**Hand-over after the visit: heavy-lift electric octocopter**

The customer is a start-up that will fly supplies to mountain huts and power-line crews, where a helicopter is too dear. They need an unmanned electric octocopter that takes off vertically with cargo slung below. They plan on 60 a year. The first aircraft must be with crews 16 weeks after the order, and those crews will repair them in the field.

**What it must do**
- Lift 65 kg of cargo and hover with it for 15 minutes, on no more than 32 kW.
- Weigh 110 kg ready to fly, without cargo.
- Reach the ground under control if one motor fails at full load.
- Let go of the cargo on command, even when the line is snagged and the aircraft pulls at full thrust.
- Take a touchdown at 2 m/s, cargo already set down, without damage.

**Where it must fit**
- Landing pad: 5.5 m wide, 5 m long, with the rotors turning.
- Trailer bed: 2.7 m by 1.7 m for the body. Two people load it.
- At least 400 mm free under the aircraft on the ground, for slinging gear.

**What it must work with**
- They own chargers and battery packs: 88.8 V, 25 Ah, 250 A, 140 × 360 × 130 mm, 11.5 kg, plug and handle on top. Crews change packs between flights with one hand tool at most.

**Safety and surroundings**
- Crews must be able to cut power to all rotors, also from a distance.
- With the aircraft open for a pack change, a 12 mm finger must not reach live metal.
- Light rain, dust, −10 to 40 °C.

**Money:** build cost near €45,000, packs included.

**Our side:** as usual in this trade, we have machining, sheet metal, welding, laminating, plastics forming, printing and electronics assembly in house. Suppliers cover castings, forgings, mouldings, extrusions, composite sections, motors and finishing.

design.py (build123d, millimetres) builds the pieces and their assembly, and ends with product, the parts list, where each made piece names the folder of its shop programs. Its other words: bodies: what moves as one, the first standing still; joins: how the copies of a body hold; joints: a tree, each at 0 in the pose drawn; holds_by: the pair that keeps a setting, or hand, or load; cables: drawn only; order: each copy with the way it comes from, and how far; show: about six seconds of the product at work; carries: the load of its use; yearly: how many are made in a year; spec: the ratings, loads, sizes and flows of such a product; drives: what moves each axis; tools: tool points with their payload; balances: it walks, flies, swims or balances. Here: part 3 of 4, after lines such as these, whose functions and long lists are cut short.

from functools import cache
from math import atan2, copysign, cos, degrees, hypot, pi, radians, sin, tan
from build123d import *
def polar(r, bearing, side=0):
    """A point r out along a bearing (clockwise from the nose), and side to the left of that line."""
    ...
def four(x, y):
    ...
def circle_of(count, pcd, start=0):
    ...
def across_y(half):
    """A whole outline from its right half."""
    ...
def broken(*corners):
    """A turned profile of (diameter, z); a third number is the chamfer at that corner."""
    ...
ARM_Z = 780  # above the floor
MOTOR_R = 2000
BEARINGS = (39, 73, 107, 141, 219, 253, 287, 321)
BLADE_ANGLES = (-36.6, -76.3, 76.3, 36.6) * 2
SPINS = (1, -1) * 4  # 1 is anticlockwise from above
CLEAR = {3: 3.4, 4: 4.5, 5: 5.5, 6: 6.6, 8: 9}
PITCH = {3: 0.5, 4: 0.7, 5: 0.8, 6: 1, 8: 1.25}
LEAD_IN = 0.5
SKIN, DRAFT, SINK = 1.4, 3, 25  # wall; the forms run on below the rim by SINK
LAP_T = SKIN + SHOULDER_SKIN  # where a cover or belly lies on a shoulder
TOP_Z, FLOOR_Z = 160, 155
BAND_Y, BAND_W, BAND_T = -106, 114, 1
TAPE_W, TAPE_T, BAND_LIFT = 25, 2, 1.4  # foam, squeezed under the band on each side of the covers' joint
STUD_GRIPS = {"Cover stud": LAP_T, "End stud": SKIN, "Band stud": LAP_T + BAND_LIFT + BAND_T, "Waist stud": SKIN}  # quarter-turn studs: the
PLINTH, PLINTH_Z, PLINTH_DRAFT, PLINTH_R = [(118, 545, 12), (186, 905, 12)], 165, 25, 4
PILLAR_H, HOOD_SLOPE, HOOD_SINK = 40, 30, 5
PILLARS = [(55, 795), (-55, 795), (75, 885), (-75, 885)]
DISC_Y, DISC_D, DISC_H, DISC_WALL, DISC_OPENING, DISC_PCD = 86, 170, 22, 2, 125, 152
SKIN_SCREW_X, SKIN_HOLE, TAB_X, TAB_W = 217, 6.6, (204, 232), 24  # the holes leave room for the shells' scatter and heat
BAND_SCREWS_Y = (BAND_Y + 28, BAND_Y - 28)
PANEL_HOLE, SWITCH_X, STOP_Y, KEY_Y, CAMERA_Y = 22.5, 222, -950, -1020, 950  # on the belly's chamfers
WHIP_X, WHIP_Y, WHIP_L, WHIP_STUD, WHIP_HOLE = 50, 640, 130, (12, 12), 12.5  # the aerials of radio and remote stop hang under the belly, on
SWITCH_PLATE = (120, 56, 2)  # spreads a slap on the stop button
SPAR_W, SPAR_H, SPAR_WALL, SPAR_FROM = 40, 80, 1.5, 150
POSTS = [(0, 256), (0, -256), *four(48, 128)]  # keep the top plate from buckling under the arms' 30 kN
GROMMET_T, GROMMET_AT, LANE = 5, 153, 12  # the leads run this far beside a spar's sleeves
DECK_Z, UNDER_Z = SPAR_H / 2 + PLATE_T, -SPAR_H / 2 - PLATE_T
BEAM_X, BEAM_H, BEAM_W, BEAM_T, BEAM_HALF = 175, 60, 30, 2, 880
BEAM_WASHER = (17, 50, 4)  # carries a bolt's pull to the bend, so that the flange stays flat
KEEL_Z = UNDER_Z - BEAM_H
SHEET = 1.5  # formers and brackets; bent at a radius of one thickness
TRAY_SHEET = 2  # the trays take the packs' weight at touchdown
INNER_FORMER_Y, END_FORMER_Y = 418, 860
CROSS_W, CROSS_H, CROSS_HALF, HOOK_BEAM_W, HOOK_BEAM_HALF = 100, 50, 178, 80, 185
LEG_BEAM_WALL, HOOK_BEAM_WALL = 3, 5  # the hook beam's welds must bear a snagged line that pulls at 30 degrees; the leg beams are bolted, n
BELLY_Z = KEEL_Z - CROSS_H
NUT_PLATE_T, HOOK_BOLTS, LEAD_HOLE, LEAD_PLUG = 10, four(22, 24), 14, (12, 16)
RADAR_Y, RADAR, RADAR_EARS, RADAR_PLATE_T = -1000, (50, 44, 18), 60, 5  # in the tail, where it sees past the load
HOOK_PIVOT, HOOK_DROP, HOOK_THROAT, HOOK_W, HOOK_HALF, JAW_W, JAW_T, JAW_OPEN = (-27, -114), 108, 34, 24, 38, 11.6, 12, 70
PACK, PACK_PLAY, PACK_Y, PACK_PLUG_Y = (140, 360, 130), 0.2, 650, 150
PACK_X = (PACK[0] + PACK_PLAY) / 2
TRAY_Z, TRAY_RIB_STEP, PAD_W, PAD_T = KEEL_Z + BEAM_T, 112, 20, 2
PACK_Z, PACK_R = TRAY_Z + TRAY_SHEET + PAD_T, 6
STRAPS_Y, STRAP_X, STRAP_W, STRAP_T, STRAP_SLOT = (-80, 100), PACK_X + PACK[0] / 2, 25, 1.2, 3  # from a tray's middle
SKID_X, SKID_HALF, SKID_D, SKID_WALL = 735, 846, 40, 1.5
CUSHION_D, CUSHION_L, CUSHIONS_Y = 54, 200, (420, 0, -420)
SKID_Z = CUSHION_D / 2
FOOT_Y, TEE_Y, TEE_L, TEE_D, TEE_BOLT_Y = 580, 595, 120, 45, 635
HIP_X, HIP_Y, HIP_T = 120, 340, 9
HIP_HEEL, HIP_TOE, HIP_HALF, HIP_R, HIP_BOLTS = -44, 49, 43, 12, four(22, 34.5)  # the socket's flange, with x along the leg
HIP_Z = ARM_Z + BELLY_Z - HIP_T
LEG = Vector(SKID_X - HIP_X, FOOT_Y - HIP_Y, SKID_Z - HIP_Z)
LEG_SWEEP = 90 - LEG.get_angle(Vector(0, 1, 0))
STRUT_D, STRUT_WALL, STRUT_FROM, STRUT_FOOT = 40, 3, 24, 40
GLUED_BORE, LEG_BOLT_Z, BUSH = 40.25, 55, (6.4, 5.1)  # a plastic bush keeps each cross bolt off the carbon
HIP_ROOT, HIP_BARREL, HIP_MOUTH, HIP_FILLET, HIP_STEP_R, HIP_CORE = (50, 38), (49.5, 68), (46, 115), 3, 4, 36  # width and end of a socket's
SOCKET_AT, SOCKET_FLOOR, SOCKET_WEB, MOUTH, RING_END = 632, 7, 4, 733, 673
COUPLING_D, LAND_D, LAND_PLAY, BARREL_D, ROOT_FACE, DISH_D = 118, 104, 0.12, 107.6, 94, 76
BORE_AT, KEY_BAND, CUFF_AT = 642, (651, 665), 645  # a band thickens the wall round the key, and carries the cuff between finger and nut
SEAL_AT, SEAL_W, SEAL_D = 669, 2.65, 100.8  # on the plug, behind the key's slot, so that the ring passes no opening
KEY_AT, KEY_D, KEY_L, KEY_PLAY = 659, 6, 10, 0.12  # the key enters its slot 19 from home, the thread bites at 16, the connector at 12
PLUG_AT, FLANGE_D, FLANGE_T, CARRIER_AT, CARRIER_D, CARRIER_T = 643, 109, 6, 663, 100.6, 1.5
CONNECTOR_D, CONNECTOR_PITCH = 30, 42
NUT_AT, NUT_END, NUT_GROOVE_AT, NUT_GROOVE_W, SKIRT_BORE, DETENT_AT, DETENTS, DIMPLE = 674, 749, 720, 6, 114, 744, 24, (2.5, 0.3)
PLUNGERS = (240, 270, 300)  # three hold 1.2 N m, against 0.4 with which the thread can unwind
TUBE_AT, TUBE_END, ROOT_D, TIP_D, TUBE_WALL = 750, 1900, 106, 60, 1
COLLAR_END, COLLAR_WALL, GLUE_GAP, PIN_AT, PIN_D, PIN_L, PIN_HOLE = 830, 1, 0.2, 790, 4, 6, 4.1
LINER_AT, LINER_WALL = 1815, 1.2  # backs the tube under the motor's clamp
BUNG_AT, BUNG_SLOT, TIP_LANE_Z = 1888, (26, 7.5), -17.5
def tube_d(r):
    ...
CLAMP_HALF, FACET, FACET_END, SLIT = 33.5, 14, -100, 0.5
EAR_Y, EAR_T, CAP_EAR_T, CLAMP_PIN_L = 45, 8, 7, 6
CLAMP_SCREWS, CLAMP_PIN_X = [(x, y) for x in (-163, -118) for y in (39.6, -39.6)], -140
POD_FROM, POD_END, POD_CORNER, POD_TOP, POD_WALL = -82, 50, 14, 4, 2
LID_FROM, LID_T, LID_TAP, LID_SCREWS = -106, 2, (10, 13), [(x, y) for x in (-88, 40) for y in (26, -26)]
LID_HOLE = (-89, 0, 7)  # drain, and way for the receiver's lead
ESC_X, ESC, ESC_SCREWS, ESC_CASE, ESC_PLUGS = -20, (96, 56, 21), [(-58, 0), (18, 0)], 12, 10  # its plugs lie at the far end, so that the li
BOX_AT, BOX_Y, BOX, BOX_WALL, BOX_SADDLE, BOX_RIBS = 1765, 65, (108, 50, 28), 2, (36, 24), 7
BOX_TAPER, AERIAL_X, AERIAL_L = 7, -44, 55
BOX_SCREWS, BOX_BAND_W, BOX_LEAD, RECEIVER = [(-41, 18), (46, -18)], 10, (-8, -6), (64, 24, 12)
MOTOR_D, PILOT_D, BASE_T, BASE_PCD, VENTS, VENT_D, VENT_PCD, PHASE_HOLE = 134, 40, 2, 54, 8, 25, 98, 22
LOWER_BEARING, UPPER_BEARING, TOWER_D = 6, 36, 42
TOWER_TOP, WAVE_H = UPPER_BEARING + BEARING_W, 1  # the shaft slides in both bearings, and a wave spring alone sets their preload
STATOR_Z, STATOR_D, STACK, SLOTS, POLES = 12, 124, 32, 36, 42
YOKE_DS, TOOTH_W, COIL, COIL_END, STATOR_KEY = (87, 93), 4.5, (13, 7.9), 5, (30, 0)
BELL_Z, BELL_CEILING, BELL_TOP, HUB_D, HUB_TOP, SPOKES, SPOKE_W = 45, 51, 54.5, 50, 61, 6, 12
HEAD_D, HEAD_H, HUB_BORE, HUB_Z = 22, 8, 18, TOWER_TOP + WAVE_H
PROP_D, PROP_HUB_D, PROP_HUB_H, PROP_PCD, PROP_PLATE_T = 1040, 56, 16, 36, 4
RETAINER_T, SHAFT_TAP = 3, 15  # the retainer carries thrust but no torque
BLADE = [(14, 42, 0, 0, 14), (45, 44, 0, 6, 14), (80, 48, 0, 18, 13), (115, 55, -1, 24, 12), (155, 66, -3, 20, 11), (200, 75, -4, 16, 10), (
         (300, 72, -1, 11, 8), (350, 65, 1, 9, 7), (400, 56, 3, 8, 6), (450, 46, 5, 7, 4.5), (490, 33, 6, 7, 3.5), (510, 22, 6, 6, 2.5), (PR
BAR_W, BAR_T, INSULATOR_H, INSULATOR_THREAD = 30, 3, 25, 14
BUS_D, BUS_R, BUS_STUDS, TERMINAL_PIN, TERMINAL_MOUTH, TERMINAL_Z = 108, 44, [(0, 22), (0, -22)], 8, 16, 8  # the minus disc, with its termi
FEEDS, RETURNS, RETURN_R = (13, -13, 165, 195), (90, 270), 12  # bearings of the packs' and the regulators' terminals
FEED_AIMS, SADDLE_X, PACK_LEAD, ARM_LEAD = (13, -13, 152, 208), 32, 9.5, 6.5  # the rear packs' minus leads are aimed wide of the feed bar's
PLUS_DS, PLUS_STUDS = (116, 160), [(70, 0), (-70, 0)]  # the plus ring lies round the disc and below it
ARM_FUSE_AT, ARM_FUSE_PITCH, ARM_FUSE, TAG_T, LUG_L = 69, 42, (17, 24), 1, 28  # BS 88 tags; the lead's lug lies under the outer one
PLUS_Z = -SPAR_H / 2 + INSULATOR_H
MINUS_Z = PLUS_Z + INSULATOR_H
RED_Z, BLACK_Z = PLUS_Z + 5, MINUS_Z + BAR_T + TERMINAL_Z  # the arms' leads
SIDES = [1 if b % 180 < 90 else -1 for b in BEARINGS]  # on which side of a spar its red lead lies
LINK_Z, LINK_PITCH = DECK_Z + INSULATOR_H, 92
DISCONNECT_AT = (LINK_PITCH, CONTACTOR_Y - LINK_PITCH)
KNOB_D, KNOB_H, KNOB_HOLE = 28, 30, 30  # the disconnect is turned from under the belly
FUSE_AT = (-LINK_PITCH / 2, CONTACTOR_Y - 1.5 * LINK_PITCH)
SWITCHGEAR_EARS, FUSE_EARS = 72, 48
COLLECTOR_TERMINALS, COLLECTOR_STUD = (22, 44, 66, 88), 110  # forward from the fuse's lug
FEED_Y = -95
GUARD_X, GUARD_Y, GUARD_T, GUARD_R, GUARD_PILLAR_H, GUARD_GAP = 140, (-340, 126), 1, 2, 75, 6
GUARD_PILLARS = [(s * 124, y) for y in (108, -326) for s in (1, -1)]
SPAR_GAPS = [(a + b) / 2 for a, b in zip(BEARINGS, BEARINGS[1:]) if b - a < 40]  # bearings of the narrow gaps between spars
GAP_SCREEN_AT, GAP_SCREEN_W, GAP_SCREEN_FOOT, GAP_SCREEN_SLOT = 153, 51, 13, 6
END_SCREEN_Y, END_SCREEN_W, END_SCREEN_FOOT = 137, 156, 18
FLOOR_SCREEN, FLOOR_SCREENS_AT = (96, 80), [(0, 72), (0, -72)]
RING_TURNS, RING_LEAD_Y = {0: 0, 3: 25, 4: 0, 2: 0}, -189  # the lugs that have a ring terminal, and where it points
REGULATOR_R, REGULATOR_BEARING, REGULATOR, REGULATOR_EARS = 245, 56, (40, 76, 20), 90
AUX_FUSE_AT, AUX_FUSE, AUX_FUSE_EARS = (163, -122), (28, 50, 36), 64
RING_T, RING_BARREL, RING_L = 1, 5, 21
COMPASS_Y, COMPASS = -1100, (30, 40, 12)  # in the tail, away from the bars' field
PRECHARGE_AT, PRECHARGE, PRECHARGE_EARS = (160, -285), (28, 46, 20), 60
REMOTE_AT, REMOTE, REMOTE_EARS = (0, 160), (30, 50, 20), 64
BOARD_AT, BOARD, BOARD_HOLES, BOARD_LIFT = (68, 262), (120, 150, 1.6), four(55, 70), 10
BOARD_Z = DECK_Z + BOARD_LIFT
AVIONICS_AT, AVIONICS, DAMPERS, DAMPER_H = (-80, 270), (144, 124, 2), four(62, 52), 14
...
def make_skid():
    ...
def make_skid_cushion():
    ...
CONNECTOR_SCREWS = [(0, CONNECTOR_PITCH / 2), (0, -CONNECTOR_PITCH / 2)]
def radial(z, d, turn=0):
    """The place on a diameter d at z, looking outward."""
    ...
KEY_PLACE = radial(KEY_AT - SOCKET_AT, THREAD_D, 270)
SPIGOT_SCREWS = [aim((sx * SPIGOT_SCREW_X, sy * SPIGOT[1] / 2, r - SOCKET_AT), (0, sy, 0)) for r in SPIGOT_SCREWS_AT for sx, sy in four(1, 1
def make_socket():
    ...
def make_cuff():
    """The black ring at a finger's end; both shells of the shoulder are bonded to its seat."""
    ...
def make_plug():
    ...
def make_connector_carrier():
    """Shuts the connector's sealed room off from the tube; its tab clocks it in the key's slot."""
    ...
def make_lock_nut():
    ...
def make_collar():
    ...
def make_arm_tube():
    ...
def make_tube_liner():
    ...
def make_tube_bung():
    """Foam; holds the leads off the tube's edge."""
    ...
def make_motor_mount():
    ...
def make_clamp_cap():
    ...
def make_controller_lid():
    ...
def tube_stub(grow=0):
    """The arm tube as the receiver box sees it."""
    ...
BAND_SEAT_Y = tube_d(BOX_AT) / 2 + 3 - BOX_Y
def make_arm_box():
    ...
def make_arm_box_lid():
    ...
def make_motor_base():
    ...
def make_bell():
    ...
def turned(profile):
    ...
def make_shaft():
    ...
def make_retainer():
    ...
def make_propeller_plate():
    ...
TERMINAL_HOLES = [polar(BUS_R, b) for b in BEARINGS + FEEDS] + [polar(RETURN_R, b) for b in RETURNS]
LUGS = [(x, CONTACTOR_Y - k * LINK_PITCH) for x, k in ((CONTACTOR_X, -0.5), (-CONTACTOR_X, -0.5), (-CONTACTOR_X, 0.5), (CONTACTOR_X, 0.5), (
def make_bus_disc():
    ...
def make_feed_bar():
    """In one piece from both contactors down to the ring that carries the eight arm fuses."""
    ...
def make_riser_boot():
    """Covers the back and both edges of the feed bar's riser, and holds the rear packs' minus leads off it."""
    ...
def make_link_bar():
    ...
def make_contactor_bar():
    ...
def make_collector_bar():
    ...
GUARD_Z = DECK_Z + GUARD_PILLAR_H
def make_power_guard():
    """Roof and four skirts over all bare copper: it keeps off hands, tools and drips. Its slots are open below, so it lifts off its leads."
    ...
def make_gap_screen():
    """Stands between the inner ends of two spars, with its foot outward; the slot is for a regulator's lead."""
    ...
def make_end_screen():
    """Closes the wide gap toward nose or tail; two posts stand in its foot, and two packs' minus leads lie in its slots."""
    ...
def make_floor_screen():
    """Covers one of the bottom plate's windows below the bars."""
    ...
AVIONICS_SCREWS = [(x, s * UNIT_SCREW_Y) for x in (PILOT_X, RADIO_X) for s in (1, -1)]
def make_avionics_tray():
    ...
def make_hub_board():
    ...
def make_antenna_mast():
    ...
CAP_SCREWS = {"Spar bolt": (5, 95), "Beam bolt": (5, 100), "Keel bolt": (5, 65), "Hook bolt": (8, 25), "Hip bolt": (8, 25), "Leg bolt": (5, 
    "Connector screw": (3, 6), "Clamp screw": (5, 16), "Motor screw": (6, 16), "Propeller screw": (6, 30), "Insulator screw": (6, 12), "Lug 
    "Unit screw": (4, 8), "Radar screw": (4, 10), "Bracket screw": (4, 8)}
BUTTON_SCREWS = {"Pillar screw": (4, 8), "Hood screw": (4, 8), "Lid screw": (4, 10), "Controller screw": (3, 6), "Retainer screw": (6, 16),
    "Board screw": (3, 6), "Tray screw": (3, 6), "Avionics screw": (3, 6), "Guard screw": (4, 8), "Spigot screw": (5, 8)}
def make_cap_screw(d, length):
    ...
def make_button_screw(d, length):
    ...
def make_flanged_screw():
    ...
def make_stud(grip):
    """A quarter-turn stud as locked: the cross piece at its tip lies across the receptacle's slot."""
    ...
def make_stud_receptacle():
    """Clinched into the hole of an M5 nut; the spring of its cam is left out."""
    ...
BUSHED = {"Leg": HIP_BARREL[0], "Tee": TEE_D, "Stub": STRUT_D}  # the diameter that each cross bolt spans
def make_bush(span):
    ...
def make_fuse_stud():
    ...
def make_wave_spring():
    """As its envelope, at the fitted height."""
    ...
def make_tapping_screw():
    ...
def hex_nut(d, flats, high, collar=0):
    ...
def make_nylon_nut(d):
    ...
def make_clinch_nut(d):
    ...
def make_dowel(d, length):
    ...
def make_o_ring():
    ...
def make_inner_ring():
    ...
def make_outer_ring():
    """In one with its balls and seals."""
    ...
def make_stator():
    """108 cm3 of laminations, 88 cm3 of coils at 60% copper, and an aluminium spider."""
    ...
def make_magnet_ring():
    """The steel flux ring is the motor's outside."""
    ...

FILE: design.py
def blade_section(r, width, middle, twist, thick):
    half = width / 2 / cos(radians(twist))
    points = [(half * cos(a), thick / 2 * sin(a) * (1 + 0.45 * cos(a) * (twist > 10))) for a in (k * pi / 6 for k in range(12))]
    return Plane.YZ.offset(r) * Pos(middle, PROP_HUB_H / 2) * Rot(0, 0, twist) * Wire([Edge.make_spline(points, periodic=True, parameters=list(range(13)))])


@cache
def make_propeller_ccw():
    blade = Solid.make_loft([blade_section(*row) for row in BLADE])
    with BuildPart() as propeller:
        Cylinder(PROP_HUB_D / 2, PROP_HUB_H, align=UP)
        add([blade, blade.rotate(Axis.Z, 180)])
        add(bores([(0, 0)], HEAD_D) + bores(circle_of(4, PROP_PCD, 45), 6.2), mode=CUT)
    return propeller.part


def make_propeller_cw():
    return mirror(make_propeller_ccw(), about=Plane.XZ)


def tapped_unit(size, screws):
    """A case that stands on z = 0, with M3 threads in its underside."""
    with BuildPart() as unit:
        Box(*size, align=UP)
        fillet(unit.edges().filter_by(Axis.Z), 3)
        add(bores([(*p, 6) for p in screws], 3, 6), mode=CUT)
    return unit.part


ESC_FEET = [(x - ESC_X, y) for x, y in ESC_SCREWS]
UNIT_FEET = [(0, UNIT_SCREW_Y), (0, -UNIT_SCREW_Y)]


def make_speed_controller():
    with BuildPart() as controller:
        add(tapped_unit((*ESC[:2], ESC_CASE), ESC_FEET))
        with Locations((ESC[0] / 2 - 3, 0, ESC_CASE)):  # keyed plugs for supply, phases and signal
            Box(ESC_PLUGS, ESC[1] - 2, ESC[2] - ESC_CASE, align=(Align.MAX, Align.CENTER, Align.MIN))
    return controller.part


def make_flight_controller():
    with BuildPart() as unit:
        add(tapped_unit(PILOT, UNIT_FEET))
        with Locations((0, 0, PILOT[2])):  # sensor cube
            Box(38, 38, 20, align=UP)
    return unit.part


def make_radio():
    with BuildPart() as unit:
        add(tapped_unit(RADIO, UNIT_FEET))
        with Locations(*[(*p, RADIO[2]) for p in RADIO_JACKS]):
            Cylinder(JACK[0] / 2, JACK[1], align=UP)
    return unit.part


def eared_unit(size, ears, fins=0):
    """A case that stands on z = 0 on a flange with two holes along y."""
    with BuildPart() as unit:
        Box(*size, align=UP)
        fillet(unit.edges().filter_by(Axis.Z), 3)
        with BuildSketch():
            SlotCenterToCenter(ears, 14, rotation=90)
        extrude(amount=3)
        if fins:
            with Locations((0, 0, size[2])), GridLocations(size[0] / (fins + 1), 0, fins, 1):
                Box(3, size[1], 6, align=DOWN, mode=CUT)
        add(bores([(0, ears / 2), (0, -ears / 2)], CLEAR[4]), mode=CUT)
    return unit.part


POWER_TABS = [(LINK_PITCH / 2, 0), (-LINK_PITCH / 2, 0)]


def switchgear(size, ears, top=None):
    """An eared case with an M8 power tab at each end of x, and a round top of (diameter, height)."""
    case = eared_unit(size, ears)
    with BuildPart() as unit:
        add(case)
        with Locations((0, 0, INSULATOR_H)):
            Box(LINK_PITCH + 22, 22, 8, align=DOWN)
        if top:
            Cylinder(top[0] / 2, top[1], align=UP)
        add(bores(POWER_TABS, 8), mode=CUT)
    return unit.part


def make_contactor():
    return switchgear((56, 56, 32), SWITCHGEAR_EARS, (54, 70))


def make_service_disconnect():
    body = switchgear((58, 58, 44), SWITCHGEAR_EARS, (46, 54))
    reach = DECK_Z + FLOOR_Z - 5
    with BuildPart() as switch:
        add(body)
        Box(8, 8, reach, align=DOWN)
        with Locations((0, 0, -reach)):
            Cylinder(KNOB_D / 2, 10, align=DOWN)
            Box(KNOB_D - 2, 8, KNOB_H, align=DOWN)
    return switch.part


def make_main_fuse():
    return switchgear((56, 30, 36), FUSE_EARS)


def make_arm_fuse():
    """Along x from its inner stud; the tags lie on z = 0."""
    with BuildPart() as fuse:
        with BuildSketch():
            with Locations((ARM_FUSE_PITCH / 2, 0)):
                SlotCenterToCenter(ARM_FUSE_PITCH, 13)
        extrude(amount=TAG_T)
        with Locations((ARM_FUSE_PITCH / 2, 0, ARM_FUSE[0] / 2 + 0.2)):
            Cylinder(ARM_FUSE[0] / 2, ARM_FUSE[1], rotation=(0, 90, 0))
        add(bores([(0, 0), (ARM_FUSE_PITCH, 0)], CLEAR[6]), mode=CUT)
    return fuse.part


def make_cable_lug():
    with BuildPart() as lug:
        with BuildSketch():
            Circle(6.5)
            Rectangle(LUG_L, 8, align=(Align.MIN, Align.CENTER))
            Circle(CLEAR[6] / 2, mode=CUT)
        extrude(amount=BAR_T)
        with Locations((LUG_L - 8, 0, RED_Z - PLUS_Z)):
            Box(16, 10, 2 * (RED_Z - PLUS_Z))
    return lug.part


def make_remote_stop():
    case = eared_unit(REMOTE, REMOTE_EARS)
    with BuildPart() as receiver:
        add(case)
        with Locations(*[(*p, REMOTE[2]) for p in REMOTE_JACKS]):
            Cylinder(JACK[0] / 2, JACK[1], align=UP)
    return receiver.part


def make_auxiliary_fuse():
    return eared_unit(AUX_FUSE, AUX_FUSE_EARS)


def make_ring_terminal():
    with BuildPart() as terminal:
        with BuildSketch():
            Circle(7.5)
            Rectangle(RING_L, RING_BARREL - 1, align=(Align.MIN, Align.CENTER))
            Circle(4.2, mode=CUT)
        extrude(amount=RING_T)
        with Locations((RING_L - 6, 0, RING_BARREL / 2)):
            Box(12, RING_BARREL, RING_BARREL)
    return terminal.part


def make_regulator():
    return eared_unit(REGULATOR, REGULATOR_EARS, 5)


def make_precharge_unit():
    return eared_unit(PRECHARGE, PRECHARGE_EARS, 3)


def make_radar():
    case = eared_unit(RADAR, RADAR_EARS)
    with BuildPart() as radar:
        add(case)
        Cylinder(LEAD_PLUG[0] / 2, LEAD_PLUG[1], align=DOWN)
    return radar.part


def make_block(*size):
    with BuildPart() as block:
        Box(*size, align=UP)
        fillet(block.edges().filter_by(Axis.Z), 2)
    return block.part


def make_pillar(d, flats, high, stud=0):
    """A spacer, tapped at the top; at its foot it has a stud, or else a second thread."""
    with BuildPart() as pillar:
        with BuildSketch():
            RegularPolygon(flats / 2, 6, major_radius=False)
        extrude(amount=high)
        add(bores([(0, 0, high)] + ([] if stud else [(0, 0, 2 * d)]), d, 2 * d), mode=CUT)
        if stud:
            Cylinder(d / 2, stud, align=DOWN)
    return pillar.part


def make_insulator():
    with BuildPart() as insulator:
        with BuildSketch():
            RegularPolygon(9.5, 6, major_radius=False)
        extrude(amount=INSULATOR_H)
        Cylinder(3, INSULATOR_THREAD - 1, align=DOWN)
        add(bores([(0, 0, INSULATOR_H)], 6, INSULATOR_THREAD), mode=CUT)
    return insulator.part


def make_damper():
    return turned([(0, -5), (3, -5), (3, 0), (13, 0), (13, 4), (9, DAMPER_H / 2), (13, DAMPER_H - 4), (13, DAMPER_H), (3, DAMPER_H), (3, DAMPER_H - 5), (0, DAMPER_H - 5)])


def make_bus_terminal():
    with BuildPart() as terminal:
        with Locations((4, 0, 0)):
            Box(24, 14, 16, align=UP)
        chamfer(terminal.edges().group_by(Axis.Z)[-1], 2)
        Cylinder((TERMINAL_PIN + 0.04) / 2, BAR_T, align=DOWN)
    return terminal.part


def connector(body_from, body_to):
    """Barrel and flange of a half of the arm connector; the flange lies from z = 0 to 3."""
    with BuildPart() as half:
        with BuildSketch():
            SlotCenterToCenter(CONNECTOR_PITCH - 20, CONNECTOR_D + 2, rotation=90)
        extrude(amount=3)
        with Locations((0, 0, body_from)):
            Cylinder(CONNECTOR_D / 2 - 0.1, body_to - body_from, align=UP)
        add(bores(CONNECTOR_SCREWS, CLEAR[3]), mode=CUT)
    return half.part


CONNECTOR_REACH = CARRIER_AT - SOCKET_AT - SOCKET_FLOOR


def keyed_nose(play):
    return Pos(0, 0, 3) * outline([(-12 - play, -12 - play, 3), (12 + play, -12 - play, 12 + play - 0.1), (12 + play, 12 + play, 11.9), (-12 - play, 12 + play, 11.9)], 2)


def make_arm_receptacle():
    body = connector(-SOCKET_WEB - 14, CONNECTOR_REACH - 9)
    with BuildPart() as receptacle:
        add(body)
        extrude(keyed_nose(0.15), amount=CONNECTOR_REACH, dir=(0, 0, 1), mode=CUT)
    return receptacle.part


def make_arm_connector():
    body = connector(0, 19)
    with BuildPart() as plug:
        add(body)
        extrude(Pos(0, 0, 3.5 - CONNECTOR_REACH) * keyed_nose(0), amount=CONNECTOR_REACH - 6, dir=(0, 0, 1))
    return plug.part


def make_ball_plunger():
    with BuildPart() as plunger:
        Cylinder(2, 6.3, align=UP)
        with Locations((0, 0, -0.1)):
            Sphere(1.2)
    return plunger.part


def make_aerial():
    return turned(broken((0, 0), (4.9, 0, LEAD_IN), (4.9, 12), (3, 15), (3, AERIAL_L, LEAD_IN), (0, AERIAL_L)))


def make_whip():
    """On a threaded stud, for a panel whose face is z = 0."""
    d, length = WHIP_STUD
    return turned(broken((0, -length), (d, -length, 1), (d, 0), (22, 0), (22, 4), (10, 22), (7, WHIP_L, 2), (0, WHIP_L)))


def make_band_clamp():
    low, high = -BOX[2] / 2, BOX_SADDLE[1] + 2 - BOX[2] / 2
    r = tube_d(BOX_AT) / 2
    lap = [(0.55 * r - BOX_Y, -0.83 * r), (BAND_SEAT_Y, low), (BAND_SEAT_Y, high), (0.6 * r - BOX_Y, 0.8 * r)]
    with BuildPart() as band:
        for grow, mode in ((0.6, Mode.ADD), (0, CUT)):
            add(tube_stub(grow), mode=mode)
            extrude(Plane.YZ * outline(lap, -grow), amount=60, both=True, mode=mode)
        Box(BOX_BAND_W, 400, 200, mode=Mode.INTERSECT)
    return band.part


def make_battery():
    with BuildPart() as pack:
        Box(*PACK, align=UP)
        fillet(pack.edges().filter_by(Axis.Y), PACK_R)
        with Locations((0, -PACK_PLUG_Y, PACK[2])):  # socket
            Box(48, 18, 14, align=DOWN, mode=CUT)
        with Locations((0, 10, PACK[2])):  # carrying handle
            Box(18, 130, 34, align=UP)
            Box(18, 100, 24, align=UP, mode=CUT)
    return pack.part


def make_battery_strap():
    """Webbing round two packs and their tray, drawn tight by a cam buckle."""
    top = PACK_Z + PACK[2]
    loop = across_y([(STRAP_X, top, PACK_R), (STRAP_X, TRAY_Z)])
    with BuildPart() as strap:
        extrude(Plane.XZ * (outline(loop, -STRAP_T) - outline(loop)), amount=STRAP_W / 2, both=True)
        with Locations((0, 0, top)):
            Box(44, STRAP_W + 7, 12, align=UP)
        with Locations((0, 0, top + STRAP_T)):
            Box(44, STRAP_W + 2, 12, align=UP, mode=CUT)
        with Locations((0, 0, top + 7)):
            Cylinder(4, STRAP_W + 2, rotation=(90, 0, 0))
    return strap.part


def make_battery_plug():
    with BuildPart() as plug:
        Box(56, 30, 26, align=UP)
        chamfer(plug.edges().group_by(Axis.Z)[-1], 3)
        Box(48, 18, 13, align=DOWN)
    return plug.part


def make_cargo_hook():
    """The housing, with the jaw's pivot in its rear cheek and the latch in the front one; either solenoid trips the latch, and so does the lever."""
    foot, half = HOOK_PIVOT[1] - JAW_T, HOOK_THROAT / 2
    with BuildPart() as hook:
        with BuildSketch():
            RectangleRounded(64, 2 * HOOK_HALF, 8)
        extrude(amount=-8)
        extrude(Plane.YZ * outline(across_y([(HOOK_HALF, -8), (HOOK_HALF, foot, 10), (half, foot, 3), (half, 40 - HOOK_DROP, 15)])), amount=HOOK_W / 2, both=True)
        with Locations((0, 0, HOOK_PIVOT[1] + 10)):
            Box(JAW_W + 0.4, 2 * HOOK_HALF, 2 * JAW_T, align=DOWN, mode=CUT)
        with Locations((0, 0, -36)):  # solenoids
            Cylinder(13, 68, rotation=(0, 90, 0))
        with BuildSketch(Plane.YZ):  # hand lever, with an eye for a lanyard
            add(outline([(HOOK_HALF, -52), (HOOK_HALF + 42, -66, 5), (HOOK_HALF + 38, -78, 5), (HOOK_HALF, -68)]))
            with Locations((HOOK_HALF + 33, -70)):
                Circle(2.5, mode=CUT)
        extrude(amount=2, both=True)
        Cylinder(LEAD_PLUG[0] / 2, LEAD_PLUG[1], align=UP)
        add(bores(HOOK_BOLTS, CLEAR[8], 8) + bores([aim((0, *HOOK_PIVOT), (1, 0, 0))], 10.1), mode=CUT)
    return hook.part


def make_hook_jaw():
    """A beam under the throat, pivoted beside it: once the latch lets go, the load itself swings it down and slides off."""
    reach = HOOK_HALF - HOOK_PIVOT[0] - 6
    with BuildPart() as jaw:
        with BuildSketch(Plane.YZ):
            add(outline([(0, JAW_T / 2), (reach, JAW_T / 2, 2), (reach, -2, 3), (reach / 2, -JAW_T / 2 - 2, 30), (0, -JAW_T / 2 - 2)]))
            Circle(9)
        extrude(amount=JAW_W / 2, both=True)
        Cylinder(5, HOOK_W, rotation=(0, 90, 0))
    return jaw.part


def make_antenna():
    return turned(broken((0, 12), (8, 12), (8, 0), (ANTENNA_D, 0, 1), (ANTENNA_D, ANTENNA_H, 6), (0, ANTENNA_H)))


def panel_unit(*front):
    """On the standard 22 mm barrel, for a panel whose face is z = 0."""
    return turned([(0, -40), (20, -40), (20, -14), (22, -14), (22, 0), (30, 0), (30, 3), *front, (0, front[-1][1])])

def make_stop_button():
    return panel_unit((18, 3), (18, 10), (36, 12), (36, 17), (24, 22))


def make_arming_switch():
    return panel_unit((22, 3), (20, 12))


def make_camera():
    return panel_unit((28, 12), (20, 12), (16, 9))


def make_grommet(hole, bore, reach=4):
    """For a wall whose face is z = 0, and 1 or 2 thinner than its reach."""
    return turned(broken((bore, -reach), (hole + 0.3, -reach, LEAD_IN), (hole + 0.3, 0), (hole + 4, 0), (hole + 4, 1.5, LEAD_IN), (bore, 1.5)))


def make_skid_buffer():
    return turned(broken((0, 0), (SKID_D - 1.2, 0), (SKID_D - 1.2, -20), (SKID_D + 4, -20), (SKID_D + 4, 4, 3), (0, 4)))


# ---- Where every copy sits
AIRFRAME = Pos(0, 0, ARM_Z)
FLIP, TURN, OVER = Rot(180, 0, 0), Rot(0, 0, 180), Rot(0, 180, 0)
ARMS = [AIRFRAME * Rot(0, 0, 90 - b) for b in BEARINGS]
MOTORS = [arm * Pos(MOTOR_R, 0, 0) for arm in ARMS]
ROTORS = [Pos(*polar(MOTOR_R, b), ARM_Z) * Rot(0, 0, angle) for b, angle in zip(BEARINGS, BLADE_ANGLES)]
BOXES = [arm * Pos(BOX_AT, BOX_Y, 0) for arm in ARMS[:4]]
CORNERS = four(1, 1)
HIPS = [Pos(sx * HIP_X, sy * HIP_Y, HIP_Z) * Rot(0, 0, degrees(atan2(sy * LEG.Y, sx * LEG.X))) for sx, sy in CORNERS]
LEG_SOCKETS = [hip * HIP_FRAME.inverse() for hip in HIPS]
PACKS = [AIRFRAME * Pos(sx * PACK_X, sy * PACK_Y, PACK_Z) * Rot(0, 0, 180 * (sy < 0)) for sx, sy in CORNERS]
ENDS = [AIRFRAME, AIRFRAME * TURN]
HALVES = [AIRFRAME, AIRFRAME * OVER]
KEYED = [arm * Rot(180 * (spin < 0), 0, 0) for arm, spin in zip(ARMS, SPINS)]  # the key lies below for anticlockwise arms and above for clockwise ones, so neither fits the other's socket
SKIN_PLACES = [*FORE_SCREWS[:2], *AFT_SCREWS[:2], *FORE_SCREWS[2:4], *AFT_SCREWS[2:4], *[on_chamfer(s * SKIN_SCREW_X, y) for s in (1, -1) for y in BAND_SCREWS_Y]]
NUT_SEATS = [p * Pos(0, 0, -SHEET - (LAP_T, SKIN, LAP_T)[k // 4]) * FLIP for k, p in enumerate(SKIN_PLACES)]
STUDS_AT_WAIST, SCREWS_AT_WAIST, TAB_BACK = WAIST_STUDS[1] + WAIST_STUDS[-1], WAIST_SCREWS[1] + WAIST_SCREWS[-1], Pos(0, 0, -SHEET - SKIN) * FLIP
TRAYS = [end * Pos(0, PACK_Y, 0) for end in ENDS]
SWITCH_SEAT = on_chamfer(SWITCH_X, (STOP_Y + KEY_Y) / 2, SKIN + SWITCH_PLATE[2])
RING_PLACES = [Pos(*LUGS[k], LINK_Z + BAR_T) * Rot(0, 0, turn) for k, turn in RING_TURNS.items()]
JAW = AIRFRAME * Pos(0, HOOK_PIVOT[0], BELLY_Z + HOOK_PIVOT[1])


def out(r):
    """On the arm's axis at radius r, looking outward."""
    return Plane.YZ.offset(r).location


def each(frames, *places):
    return [frame * place for frame in frames for place in places or [Location()]]


def at(points, z, turn=Location()):
    return [Pos(*p, z) * turn for p in points]


def level(points, z, turn=Location()):
    return each([AIRFRAME], *at(points, z, turn))


def strut_place(sx, sy):
    up = Vector(-sx * LEG.X, -sy * LEG.Y, -LEG.Z).normalized()
    return Plane((sx * SKID_X, sy * FOOT_Y, SKID_Z), x_dir=up, z_dir=Vector(0, sy, 0) + up * sin(radians(LEG_SWEEP))).location


def along_arms(points, z, bearings=BEARINGS):
    return [AIRFRAME * Pos(*p, z) * Rot(0, 0, 90 - b) for p, b in zip(points, bearings)]


LEGS = [strut_place(*corner) for corner in CORNERS]
PLACES = {
    "Fore cover": [AIRFRAME], "Aft cover": [AIRFRAME], "Fore belly": HALVES[1:], "Aft belly": HALVES[1:], "Hood": [AIRFRAME * Pos(0, 0, PLINTH_Z)],
    "Shoulder A": HALVES, "Shoulder B": HALVES,
    "Cross band": level([(0, BAND_Y)], 0), "Band seal": level([(0, y) for y in BAND_SCREWS_Y], 0),
    "Antenna cap": level([(0, DISC_Y)], TOP_Z), "Cap screw": level(DISC_SCREWS, TOP_Z - SKIN, FLIP),
    "Hood pillar": level(PILLARS, PLINTH_Z), "Pillar screw": level(PILLARS, PLINTH_Z - SKIN, FLIP), "Hood screw": level(PILLARS, PLINTH_Z + PILLAR_H + SKIN),
    "Cover stud": each(HALVES[:1], *SKIN_PLACES[:4]), "End stud": each(HALVES[:1], *SKIN_PLACES[4:8]), "Band stud": each(each(HALVES[:1], *SKIN_PLACES[8:]), Pos(0, 0, BAND_LIFT + BAND_T)),
    "Waist stud": each(HALVES[:1], *STUDS_AT_WAIST), "Stud receptacle": each(HALVES[:1], *NUT_SEATS, *each(STUDS_AT_WAIST, TAB_BACK)),
    "Skin screw": each(HALVES[1:], *SKIN_PLACES, *SCREWS_AT_WAIST), "Skin nut": each(HALVES[1:], *NUT_SEATS, *each(SCREWS_AT_WAIST, TAB_BACK)),
    "Nose frame": [AIRFRAME], "Tail frame": [AIRFRAME], "Nose seal": [AIRFRAME], "Tail seal": [AIRFRAME],
    "Stop aerial": level(WHIPS[:2], -FLOOR_Z, FLIP), "Radio aerial": level(WHIPS[:1:-1], -FLOOR_Z, FLIP), "Aerial nut": level(WHIPS, SKIN - FLOOR_Z),
    "Unit nut": level(BRACKET_PLACES, -SPAR_H / 2) + level(UNIT_SCREWS + BRACKET_PLACES + GUARD_PILLARS, SPAR_H / 2, FLIP), "Board nut": level(BOARD_PLACES + DAMPER_PLACES, SPAR_H / 2, FLIP),
    "Top plate": level([(0, 0)], SPAR_H / 2), "Bottom plate": level([(0, 0)], UNDER_Z), "Spar": ARMS,
    "Bolt sleeve": level(SPAR_PLACES + POSTS, -SPAR_H / 2), "Spar bolt": level(PLATE_BOLTS, DECK_Z), "Beam bolt": level(BEAM_BOLTS, DECK_Z),
    "Beam washer": level(BEAM_BOLTS, UNDER_Z - BEAM_T, FLIP) + level(KEEL_BOLTS, TRAY_Z), "Spar nut": level(PLATE_BOLTS, UNDER_Z, FLIP) + level(BEAM_BOLTS, UNDER_Z - BEAM_T - BEAM_WASHER[2], FLIP),
    "Spar grommet": [arm * out(GROMMET_AT + GROMMET_T * (side < 0)) * Rot(0, 180 * (side < 0), 0) for arm, side in zip(ARMS, SIDES)], "Tube bung": each(ARMS, out(BUNG_AT)),
    "Beam": ENDS, "Inner former": each(ENDS, Pos(0, INNER_FORMER_Y, 0)), "End former": each(ENDS, Pos(0, END_FORMER_Y, 0)),
    "Band bracket": each(HALVES, Pos(0, BAND_Y), Pos(0, BAND_Y) * TURN), "Bracket screw": each(HALVES, *at(BRACKET_PLACES, DECK_Z + SHEET)),
    "Leg beam": each(ENDS, Pos(0, HIP_Y, BELLY_Z + CROSS_H / 2)), "Hook beam": level([(0, 0)], BELLY_Z + CROSS_H / 2),
    "Leg nut plate": [AIRFRAME * Pos(x, y, BELLY_Z + LEG_BEAM_WALL + NUT_PLATE_T * (x * y < 0)) * Rot(180 * (x * y < 0), 0, 180 * (x < 0)) for x, y in four(HIP_X, HIP_Y)],
    "Crush sleeve": level(KEEL_BOLTS, BELLY_Z + LEG_BEAM_WALL + NUT_PLATE_T), "Keel bolt": level(KEEL_BOLTS, BELLY_Z, FLIP), "Keel nut": level(KEEL_BOLTS, TRAY_Z + BEAM_WASHER[2]),
    "Hook nut plate": level([(0, 0)], BELLY_Z + HOOK_BEAM_WALL), "Cargo hook": level([(0, 0)], BELLY_Z), "Hook jaw": [JAW], "Hook bolt": level(HOOK_BOLTS, BELLY_Z - 8, FLIP),
    "Beam grommet": level([(0, 0)], KEEL_Z), "Lid grommet": each(MOTORS[:4], Pos(*LID_HOLE[:2], -CLAMP_HALF - LID_T) * FLIP),
    "Radar": level([(0, RADAR_Y)], -FLOOR_Z, FLIP), "Radar screw": level(RADAR_SCREWS, -FLOOR_Z - 3, FLIP), "Radar nut plate": level([(0, RADAR_Y)], SKIN - FLOOR_Z),
    "Battery tray": each(TRAYS, Pos(0, 0, TRAY_Z)), "Battery": PACKS, "Battery plug": each(PACKS, Pos(0, -PACK_PLUG_Y, PACK[2])),
    "Battery strap": each(TRAYS, *at([(0, y) for y in STRAPS_Y], 0)), "Battery pad": each(TRAYS, *at([(0, (k - 1.5) * TRAY_RIB_STEP) for k in range(4)], TRAY_Z + TRAY_SHEET)),
    "Leg socket": LEG_SOCKETS, "Hip bolt": each(HIPS, *at(HIP_BOLTS, 0, FLIP)),
    "Leg bolt": each(LEG_SOCKETS, radial(LEG_BOLT_Z, HIP_BARREL[0], 90)), "Leg nut": each(LEG_SOCKETS, radial(LEG_BOLT_Z, HIP_BARREL[0], 270)),
    "Strut A": LEGS[::2], "Strut B": LEGS[1::2], "Tee stub": LEGS,
    "Stub bolt": each(LEGS, STUB_BOLT * Pos(0, 0, STRUT_D / 2)), "Stub nut": each(LEGS, STUB_BOLT * FLIP * Pos(0, 0, STRUT_D / 2)),
    "Tee": [Plane((sx * SKID_X, sy * (TEE_Y - TEE_L / 2), SKID_Z), x_dir=(1, 0, 0), z_dir=(0, sy, 0)).location for sx, sy in CORNERS],
    "Tee bolt": [aim((sx * (SKID_X + TEE_D / 2), sy * TEE_BOLT_Y, SKID_Z), (sx, 0, 0)) for sx, sy in CORNERS],
    "Tee nut": [aim((sx * (SKID_X - TEE_D / 2), sy * TEE_BOLT_Y, SKID_Z), (-sx, 0, 0)) for sx, sy in CORNERS],
    "Skid": at([(SKID_X, 0), (-SKID_X, 0)], SKID_Z), "Skid cushion": at([(s * SKID_X, y) for s in (1, -1) for y in CUSHIONS_Y], SKID_Z, Rot(90, 0, 0)),
    "Skid buffer": [aim((sx * SKID_X, sy * SKID_HALF, SKID_Z), (0, sy, 0)) for sx, sy in CORNERS],
    "Socket": each(KEYED, out(SOCKET_AT)), "Cuff": each(ARMS, out(CUFF_AT)), "Key pin": each(KEYED, out(SOCKET_AT) * KEY_PLACE * Pos(0, 0, -KEY_L)),
    "Spigot screw": each(ARMS, *[out(SOCKET_AT) * p * Pos(0, 0, SPAR_WALL + GLUE_GAP) for p in SPIGOT_SCREWS]), "O-ring": each(ARMS, out(SEAL_AT + SEAL_W / 2)),
    "Arm receptacle": each(ARMS, out(SOCKET_AT + SOCKET_FLOOR)), "Receptacle screw": each(each(ARMS, out(SOCKET_AT + SOCKET_FLOOR)), *at(CONNECTOR_SCREWS, 3)),
    "Plug": each(KEYED, out(PLUG_AT)), "Connector carrier": each(KEYED, out(CARRIER_AT)), "Arm connector": each(ARMS, out(CARRIER_AT - 3)),
    "Connector screw": each(each(ARMS, out(CARRIER_AT)), *at(CONNECTOR_SCREWS, -3, FLIP)), "Carrier nut": each(each(ARMS, out(CARRIER_AT)), *at(CONNECTOR_SCREWS, CARRIER_T)),
    "Lock nut": each(ARMS, out(NUT_AT)), "Ball plunger": each(ARMS, *[out(DETENT_AT) * radial(0, LAND_D + 1.2, turn) for turn in PLUNGERS]),
    "Arm tube": each(ARMS, out(TUBE_AT)), "Tube liner": each(ARMS, out(LINER_AT)), "Collar": each(ARMS, out(TUBE_AT)),
    "Collar pin": each(ARMS, *[out(PIN_AT) * radial(0, tube_d(PIN_AT) + 2 * (GLUE_GAP + COLLAR_WALL - PIN_L), turn) for turn in (0, 180)]),
    "Motor mount": MOTORS, "Clamp cap": MOTORS, "Clamp pin": each(MOTORS, Pos(CLAMP_PIN_X, 0, CLAMP_HALF - CLAMP_PIN_L)), "Clamp screw": each(MOTORS, *at(CLAMP_SCREWS, SLIT + CAP_EAR_T)),
    "Controller lid": each(MOTORS, Pos(0, 0, -CLAMP_HALF)), "Lid screw": each(MOTORS, *at(LID_SCREWS, -CLAMP_HALF - LID_T, FLIP)),
    "Speed controller": each(MOTORS, Pos(ESC_X, 0, -CLAMP_HALF)), "Controller screw": each(MOTORS, *at(ESC_SCREWS, -CLAMP_HALF - LID_T, FLIP)),
    "Motor base": MOTORS, "Motor screw": each(MOTORS, *at(circle_of(4, BASE_PCD, 45), -POD_TOP, FLIP)), "Stator": MOTORS, "Stator pin": each(MOTORS, Pos(*STATOR_KEY, STATOR_Z - 8)),
    "Bearing outer ring": each(MOTORS, Pos(0, 0, LOWER_BEARING), Pos(0, 0, UPPER_BEARING)), "Bearing inner ring": each(ROTORS, Pos(0, 0, LOWER_BEARING), Pos(0, 0, UPPER_BEARING)),
    "Wave spring": each(ROTORS, Pos(0, 0, TOWER_TOP)), "Shaft": ROTORS, "Bell": ROTORS, "Magnet ring": ROTORS,
    "Retainer": each(ROTORS, Pos(0, 0, LOWER_BEARING - RETAINER_T)), "Retainer screw": each(ROTORS, Pos(0, 0, LOWER_BEARING - RETAINER_T) * FLIP),
    "Propeller CCW": each(ROTORS[::2], Pos(0, 0, HUB_TOP)), "Propeller CW": each(ROTORS[1::2], Pos(0, 0, HUB_TOP)), "Propeller plate": each(ROTORS, Pos(0, 0, HUB_TOP + PROP_HUB_H)),
    "Propeller screw": each(ROTORS, *at(circle_of(4, PROP_PCD, 45), HUB_TOP + PROP_HUB_H + PROP_PLATE_T)),
    "Arm box": BOXES, "Arm box lid": each(BOXES, Pos(0, 0, BOX[2] / 2)), "Box screw": each(BOXES, *at(BOX_SCREWS, BOX[2] / 2 + BOX_WALL)),
    "Receiver": each(BOXES, Pos(0, 0, BOX_WALL - BOX[2] / 2)), "Band clamp": BOXES, "Aerial": each(BOXES, aim((AERIAL_X, *BOX_LEAD), (-1, 0, 0))),
    "Bus disc": level([(0, 0)], MINUS_Z), "Feed bar": [AIRFRAME], "Riser boot": [AIRFRAME], "Contactor bar": level([(0, LUGS[2][1])], LINK_Z), "Link bar": level([LUGS[6]], LINK_Z), "Collector bar": level([LUGS[7]], LINK_Z, ACROSS),
    "Insulator": level(FLOOR_POSTS, PLUS_Z, FLIP) + level(BUS_STUDS, MINUS_Z, FLIP) + level([COLLECTOR_POST], LINK_Z, FLIP),
    "Insulator screw": level(FLOOR_POSTS, UNDER_Z, FLIP) + level([COLLECTOR_POST], SPAR_H / 2, FLIP),
    "Insulator nut": level(BUS_STUDS, MINUS_Z + BAR_T) + level(PLUS_STUDS, PLUS_Z + BAR_T) + level([COLLECTOR_POST], LINK_Z + BAR_T),
    "Bus terminal": along_arms(TERMINAL_HOLES, MINUS_Z + BAR_T, BEARINGS + FEED_AIMS + RETURNS) + level([(LUGS[7][0], LUGS[7][1] + y) for y in COLLECTOR_TERMINALS], LINK_Z + BAR_T, TURN),
    "Fuse stud": level(FUSE_STUDS, PLUS_Z), "Arm fuse": along_arms(FUSE_STUDS, PLUS_Z + BAR_T), "Cable lug": along_arms(LUG_STUDS, PLUS_Z), "Fuse nut": level(FUSE_STUDS + LUG_STUDS, PLUS_Z + BAR_T + TAG_T),
    "Lug screw": [AIRFRAME * Pos(*p, LINK_Z + BAR_T + RING_T * (k in RING_TURNS)) for k, p in enumerate(LUGS)], "Ring terminal": each([AIRFRAME], *RING_PLACES),
    "Power guard": [AIRFRAME], "Guard pillar": level(GUARD_PILLARS, DECK_Z), "Guard screw": level(GUARD_PILLARS, GUARD_Z + GUARD_T),
    "Gap screen": [AIRFRAME * Rot(0, 0, 90 - b) * Pos(GAP_SCREEN_AT, 0, -SPAR_H / 2) for b in SPAR_GAPS],
    "End screen": each(ENDS, Pos(0, END_SCREEN_Y, -SPAR_H / 2)), "Floor screen": level(FLOOR_SCREENS_AT, UNDER_Z - GUARD_T),
    "Auxiliary fuse": level([AUX_FUSE_AT], DECK_Z), "Remote stop": level([REMOTE_AT], DECK_Z, ACROSS),
    "Compass": level([(0, COMPASS_Y)], SKIN - FLOOR_Z), "Current sensor": level([(0, FEED_Y)], DECK_Z + 11, Rot(-90, 0, 0)),
    "Contactor": level(CONTACTORS_AT, DECK_Z, ACROSS), "Service disconnect": level([DISCONNECT_AT], DECK_Z, ACROSS), "Main fuse": level([FUSE_AT], DECK_Z),
    "Precharge unit": level([PRECHARGE_AT], DECK_Z), "Regulator": each(each([AIRFRAME], *REGULATORS), Pos(0, 0, DECK_Z)), "Unit screw": level(UNIT_SCREWS, DECK_Z + 3),
    "Hub board": level([BOARD_AT], BOARD_Z), "Board spacer": level(BOARD_PLACES, DECK_Z), "Board screw": level(BOARD_PLACES, BOARD_Z + BOARD[2]),
    "Avionics tray": level([AVIONICS_AT], AVIONICS_Z), "Damper": level(DAMPER_PLACES, DECK_Z), "Tray screw": level(DAMPER_PLACES, AVIONICS_Z + AVIONICS[2]),
    "Flight controller": level([AVIONICS_AT], AVIONICS_Z + AVIONICS[2], Pos(PILOT_X, 0)), "Radio": level([AVIONICS_AT], AVIONICS_Z + AVIONICS[2], Pos(RADIO_X, 0)),
    "Avionics screw": each(level([AVIONICS_AT], AVIONICS_Z), *at(AVIONICS_SCREWS, 0, FLIP)),
    "Antenna mast": level([(0, DISC_Y)], DECK_Z), "Antenna": level([(0, DISC_Y)], DECK_Z + MAST_H),
    "Stop button": [AIRFRAME * OVER * PANEL_PLACES[0]], "Arming switch": [AIRFRAME * OVER * PANEL_PLACES[1]], "Camera": [AIRFRAME * OVER * PANEL_PLACES[2]],
    "Panel nut": [AIRFRAME * OVER * p * Pos(0, 0, -SKIN - SWITCH_PLATE[2] * (k < 2)) * FLIP for k, p in enumerate(PANEL_PLACES)],
    "Switch plate": [AIRFRAME * OVER * Plane(SWITCH_SEAT.position, x_dir=(0, 1, 0), z_dir=SWITCH_SEAT.z_axis.direction).location],
}
PLACES |= {f"{name} bush": PLACES[f"{name} bolt"] for name in BUSHED}


def placed(name, piece):
    return [Compound.cast(piece.wrapped.Moved(place.wrapped)) for place in PLACES[name]]


def named(name, *numbers):
    """Copies of a piece, counted from 0; all, if no number is given."""
    return [f"{name}-{k + 1}" for k in numbers or range(len(PLACES[name]))]


def share(name, k, parts=8):
    """The copies of a piece that belong to arm or leg k."""
    count = len(PLACES[name]) // parts
    return named(name, *range(k * count, (k + 1) * count))


def place_of(copy):
    name, _, number = copy.rpartition("-")
    return PLACES[name][int(number) - 1]


def spot(place, point):
    return [round(v, 3) for v in (place * Pos(point)).position]


def heading(place, way):
    return [round(v, 6) for v in (place * Pos(Vector(way).normalized())).position - place.position]


if __name__ == "__main__":
    assembly = Compound(children=[
        *placed("Fore cover", make_fore_cover()),  # Fore cover
        *placed("Aft cover", make_aft_cover()),  # Aft cover
        *placed("Fore belly", make_fore_belly()),  # Fore belly
        *placed("Aft belly", make_aft_belly()),  # Aft belly
        *placed("Hood", make_hood()),  # Hood
        *placed("Shoulder A", make_shoulder_a()),  # Shoulder A
        *placed("Shoulder B", make_shoulder_b()),  # Shoulder B
        *placed("Cross band", make_cross_band()),  # Cross band
        *placed("Band seal", make_band_seal()),  # Band seal
        *placed("Antenna cap", make_antenna_cap()),  # Antenna cap
        *placed("Top plate", make_top_plate()),  # Top plate
        *placed("Bottom plate", make_bottom_plate()),  # Bottom plate
        *placed("Spar", make_spar()),  # Spar
        *placed("Bolt sleeve", make_bolt_sleeve()),  # Bolt sleeve
        *placed("Beam", make_beam()),  # Beam
        *placed("Inner former", make_inner_former()),  # Inner former
        *placed("End former", make_end_former()),  # End former
        *placed("Nose frame", make_nose_frame()),  # Nose frame
        *placed("Tail frame", make_tail_frame()),  # Tail frame
        *placed("Nose seal", make_nose_seal()),  # Nose seal
        *placed("Tail seal", make_tail_seal()),  # Tail seal
        *placed("Band bracket", make_band_bracket()),  # Band bracket
        *placed("Leg beam", make_leg_beam()),  # Leg beam
        *placed("Hook beam", make_hook_beam()),  # Hook beam
        *placed("Leg nut plate", make_leg_nut_plate()),  # Leg nut plate
        *placed("Hook nut plate", make_hook_nut_plate()),  # Hook nut plate
        *placed("Battery tray", make_battery_tray()),  # Battery tray
        *placed("Battery pad", make_battery_pad()),  # Battery pad
        *placed("Leg socket", make_leg_socket()),  # Leg socket
        *placed("Crush sleeve", make_crush_sleeve()),  # Crush sleeve
        *placed("Strut A", make_strut_a()),  # Strut A
        *placed("Strut B", make_strut_b()),  # Strut B
        *placed("Tee", make_tee()),  # Tee
        *placed("Tee stub", make_tee_stub()),  # Tee stub
        *placed("Skid", make_skid()),  # Skid
        *placed("Skid cushion", make_skid_cushion()),  # Skid cushion
        *placed("Socket", make_socket()),  # Socket
        *placed("Cuff", make_cuff()),  # Cuff
        *placed("Plug", make_plug()),  # Plug
        *placed("Connector carrier", make_connector_carrier()),  # Connector carrier
        *placed("Lock nut", make_lock_nut()),  # Lock nut
        *placed("Arm tube", make_arm_tube()),  # Arm tube
        *placed("Tube liner", make_tube_liner()),  # Tube liner
        *placed("Collar", make_collar()),  # Collar
        *placed("Motor mount", make_motor_mount()),  # Motor mount
        *placed("Clamp cap", make_clamp_cap()),  # Clamp cap
        *placed("Controller lid", make_controller_lid()),  # Controller lid
        *placed("Arm box", make_arm_box()),  # Arm box
        *placed("Arm box lid", make_arm_box_lid()),  # Arm box lid
        *placed("Motor base", make_motor_base()),  # Motor base
        *placed("Bell", make_bell()),  # Bell
        *placed("Shaft", make_shaft()),  # Shaft
        *placed("Retainer", make_retainer()),  # Retainer
        *placed("Propeller plate", make_propeller_plate()),  # Propeller plate
        *placed("Bus disc", make_bus_disc()),  # Bus disc
        *placed("Feed bar", make_feed_bar()),  # Feed bar
        *placed("Riser boot", make_riser_boot()),  # Riser boot
        *placed("Link bar", make_link_bar()),  # Link bar
        *placed("Contactor bar", make_contactor_bar()),  # Contactor bar
        *placed("Collector bar", make_collector_bar()),  # Collector bar
        *placed("Power guard", make_power_guard()),  # Power guard
        *placed("Gap screen", make_gap_screen()),  # Gap screen
        *placed("End screen", make_end_screen()),  # End screen
        *placed("Floor screen", make_floor_screen()),  # Floor screen
        *placed("Avionics tray", make_avionics_tray()),  # Avionics tray
        *placed("Hub board", make_hub_board()),  # Hub board
        *placed("Antenna mast", make_antenna_mast()),  # Antenna mast
        *placed("Switch plate", make_switch_plate()),  # Switch plate
        *placed("Beam washer", make_beam_washer()),  # Beam washer
        *placed("Radar nut plate", make_radar_nut_plate()),  # Radar nut plate
        *placed("Spar grommet", make_spar_grommet()),  # Spar grommet
        *placed("Tube bung", make_tube_bung()),  # Tube bung
        *placed("Battery strap", make_battery_strap()),  # Battery strap
        *placed("Auxiliary fuse", make_auxiliary_fuse()),  # Auxiliary fuse
        *placed("Ring terminal", make_ring_terminal()),  # Ring terminal
        *placed("Compass", make_block(*COMPASS)),  # Compass
        *placed("Stator", make_stator()),  # Stator
        *placed("Magnet ring", make_magnet_ring()),  # Magnet ring
        *placed("Propeller CCW", make_propeller_ccw()),  # Propeller CCW
        *placed("Propeller CW", make_propeller_cw()),  # Propeller CW
        *placed("Speed controller", make_speed_controller()),  # Speed controller
        *placed("Arm receptacle", make_arm_receptacle()),  # Arm receptacle
        *placed("Arm connector", make_arm_connector()),  # Arm connector
        *placed("Ball plunger", make_ball_plunger()),  # Ball plunger
        *placed("Band clamp", make_band_clamp()),  # Band clamp
        *placed("Battery", make_battery()),  # Battery
        *placed("Battery plug", make_battery_plug()),  # Battery plug
        *placed("Contactor", make_contactor()),  # Contactor
        *placed("Service disconnect", make_service_disconnect()),  # Service disconnect
        *placed("Main fuse", make_main_fuse()),  # Main fuse
        *placed("Arm fuse", make_arm_fuse()),  # Arm fuse
        *placed("Cable lug", make_cable_lug()),  # Cable lug
        *placed("Fuse stud", make_fuse_stud()),  # Fuse stud
        *placed("Precharge unit", make_precharge_unit()),  # Precharge unit
        *placed("Regulator", make_regulator()),  # Regulator
        *placed("Bus terminal", make_bus_terminal()),  # Bus terminal
        *placed("Flight controller", make_flight_controller()),  # Flight controller
        *placed("Radio", make_radio()),  # Radio
        *placed("Antenna", make_antenna()),  # Antenna
        *placed("Radar", make_radar()),  # Radar
        *placed("Camera", make_camera()),  # Camera
        *placed("Stop button", make_stop_button()),  # Stop button
        *placed("Arming switch", make_arming_switch()),  # Arming switch
        *placed("Remote stop", make_remote_stop()),  # Remote stop
        *placed("Cargo hook", make_cargo_hook()),  # Cargo hook

        *placed("Hook jaw", make_hook_jaw()),  # Hook jaw
        *placed("Damper", make_damper()),  # Damper
        *placed("Skid buffer", make_skid_buffer()),  # Skid buffer
        *placed("Beam grommet", make_grommet(LEAD_HOLE, 8, HOOK_BEAM_WALL + 1)),  # Beam grommet
        *placed("Lid grommet", make_grommet(LID_HOLE[2], 5)),  # Lid grommet
        *placed("Skin nut", make_clinch_nut(5)),  # Skin nut
        *placed("Stud receptacle", make_stud_receptacle()),  # Stud receptacle
        *placed("Cover stud", make_stud(STUD_GRIPS["Cover stud"])),  # Cover stud
        *placed("End stud", make_stud(STUD_GRIPS["End stud"])),  # End stud
        *placed("Band stud", make_stud(STUD_GRIPS["Band stud"])),  # Band stud
        *placed("Waist stud", make_stud(STUD_GRIPS["Waist stud"])),  # Waist stud
        *placed("Unit nut", make_clinch_nut(4)),  # Unit nut
        *placed("Board nut", make_clinch_nut(3)),  # Board nut
        *placed("Carrier nut", make_clinch_nut(3)),  # Carrier nut
        *placed("Receiver", make_block(*RECEIVER)),  # Receiver
        *placed("Aerial", make_aerial()),  # Aerial
        *placed("Stop aerial", make_whip()),  # Stop aerial
        *placed("Radio aerial", make_whip()),  # Radio aerial
        *placed("Aerial nut", hex_nut(12, 15, 4)),  # Aerial nut
        *placed("Current sensor", make_block(26, 16, 10)),  # Current sensor
        *placed("Insulator", make_insulator()),  # Insulator
        *placed("Hood pillar", make_pillar(4, 7, PILLAR_H)),  # Hood pillar
        *placed("Guard pillar", make_pillar(4, 7, GUARD_PILLAR_H, 6)),  # Guard pillar
        *placed("Board spacer", make_pillar(3, 5.5, BOARD_LIFT, 5)),  # Board spacer
        *placed("Panel nut", hex_nut(22, 27, 5)),  # Panel nut
        *placed("Bearing outer ring", make_outer_ring()),  # Bearing outer ring
        *placed("Bearing inner ring", make_inner_ring()),  # Bearing inner ring
        *placed("Wave spring", make_wave_spring()),  # Wave spring
        *placed("O-ring", make_o_ring()),  # O-ring
        *placed("Key pin", make_dowel(KEY_D, KEY_L)),  # Key pin
        *placed("Collar pin", make_dowel(PIN_D, PIN_L)),  # Collar pin
        *placed("Clamp pin", make_dowel(PIN_D, CLAMP_PIN_L)),  # Clamp pin
        *placed("Stator pin", make_dowel(3, 12)),  # Stator pin
        *placed("Cap screw", make_tapping_screw()),  # Cap screw
        *placed("Box screw", make_tapping_screw()),  # Box screw
        *placed("Spar nut", make_nylon_nut(5)),  # Spar nut
        *placed("Leg nut", make_nylon_nut(5)),  # Leg nut
        *placed("Insulator nut", make_nylon_nut(6)),  # Insulator nut
        *placed("Fuse nut", make_nylon_nut(6)),  # Fuse nut
        *placed("Tee nut", make_nylon_nut(5)),  # Tee nut
        *placed("Stub nut", make_nylon_nut(5)),  # Stub nut
        *placed("Keel nut", make_nylon_nut(5)),  # Keel nut
        *placed("Leg bush", make_bush(BUSHED["Leg"])),  # Leg bush
        *placed("Tee bush", make_bush(BUSHED["Tee"])),  # Tee bush
        *placed("Stub bush", make_bush(BUSHED["Stub"])),  # Stub bush
        *placed("Spar bolt", make_cap_screw(*CAP_SCREWS["Spar bolt"])),  # Spar bolt
        *placed("Hook bolt", make_cap_screw(*CAP_SCREWS["Hook bolt"])),  # Hook bolt
        *placed("Hip bolt", make_cap_screw(*CAP_SCREWS["Hip bolt"])),  # Hip bolt
        *placed("Leg bolt", make_cap_screw(*CAP_SCREWS["Leg bolt"])),  # Leg bolt
        *placed("Tee bolt", make_cap_screw(*CAP_SCREWS["Tee bolt"])),  # Tee bolt
        *placed("Stub bolt", make_cap_screw(*CAP_SCREWS["Stub bolt"])),  # Stub bolt
        *placed("Beam bolt", make_cap_screw(*CAP_SCREWS["Beam bolt"])),  # Beam bolt
        *placed("Keel bolt", make_cap_screw(*CAP_SCREWS["Keel bolt"])),  # Keel bolt
        *placed("Receptacle screw", make_cap_screw(*CAP_SCREWS["Receptacle screw"])),  # Receptacle screw
        *placed("Connector screw", make_cap_screw(*CAP_SCREWS["Connector screw"])),  # Connector screw
        *placed("Clamp screw", make_cap_screw(*CAP_SCREWS["Clamp screw"])),  # Clamp screw
        *placed("Motor screw", make_cap_screw(*CAP_SCREWS["Motor screw"])),  # Motor screw
        *placed("Propeller screw", make_cap_screw(*CAP_SCREWS["Propeller screw"])),  # Propeller screw
        *placed("Insulator screw", make_cap_screw(*CAP_SCREWS["Insulator screw"])),  # Insulator screw
        *placed("Lug screw", make_cap_screw(*CAP_SCREWS["Lug screw"])),  # Lug screw
        *placed("Unit screw", make_cap_screw(*CAP_SCREWS["Unit screw"])),  # Unit screw
        *placed("Radar screw", make_cap_screw(*CAP_SCREWS["Radar screw"])),  # Radar screw
        *placed("Bracket screw", make_cap_screw(*CAP_SCREWS["Bracket screw"])),  # Bracket screw
        *placed("Skin screw", make_flanged_screw()),  # Skin screw
        *placed("Pillar screw", make_button_screw(*BUTTON_SCREWS["Pillar screw"])),  # Pillar screw
        *placed("Hood screw", make_button_screw(*BUTTON_SCREWS["Hood screw"])),  # Hood screw
        *placed("Lid screw", make_button_screw(*BUTTON_SCREWS["Lid screw"])),  # Lid screw
        *placed("Controller screw", make_button_screw(*BUTTON_SCREWS["Controller screw"])),  # Controller screw
        *placed("Retainer screw", make_button_screw(*BUTTON_SCREWS["Retainer screw"])),  # Retainer screw
        *placed("Board screw", make_button_screw(*BUTTON_SCREWS["Board screw"])),  # Board screw
        *placed("Tray screw", make_button_screw(*BUTTON_SCREWS["Tray screw"])),  # Tray screw
        *placed("Avionics screw", make_button_screw(*BUTTON_SCREWS["Avionics screw"])),  # Avionics screw
        *placed("Guard screw", make_button_screw(*BUTTON_SCREWS["Guard screw"])),  # Guard screw
        *placed("Spigot screw", make_button_screw(*BUTTON_SCREWS["Spigot screw"])),  # Spigot screw
    ])

# ---- The product
def made(name, material, finish, **more):
    return name, {"folder": name.lower().replace(" ", "_"), "material": material, "finish": finish, **more}


def thread(male, d, start, end, pitch=None):
    return {"male": male, "d": d, "pitch": pitch or PITCH[d], "from": list(start), "to": list(end)}


def tapped(points, d, z0, z1):
    return [thread(False, d, (*p, z0), (*p, z1)) for p in points]


def bought(name, sold_as, material, finish, grams, threads=None, **more):
    return name, {"bought": sold_as, "material": material, "finish": finish, "grams": grams, **({"threads": threads} if threads else {}), **more}


AL6061, AL7075, AL5052 = "aluminium 6061-T6", "aluminium 7075-T6", "aluminium 5052-H32"
SILVER, BLACK, ANODISED, BARE = "#b9bab6 paint", "#1d1d1e plastic", "#19191a anodised", "aluminium"
CLEAR_ANODISED = "#c6c8ca anodised"
SCREW_FINISH = "#2c2c2d zinc flake"
CARBON = "#1a1a1a plastic"
MOTOR = "frameless outer-rotor motor 124 x 32, 36N42P, 50 rpm/V, 120 V, 84 A continuous, 115 A peak"
HOOK = "electric cargo release hook 200 kg, opened by its load up to 300 kg, with a roller latch, two solenoids 12 V 12 W, a hand lever and a geared motor for the empty jaw"
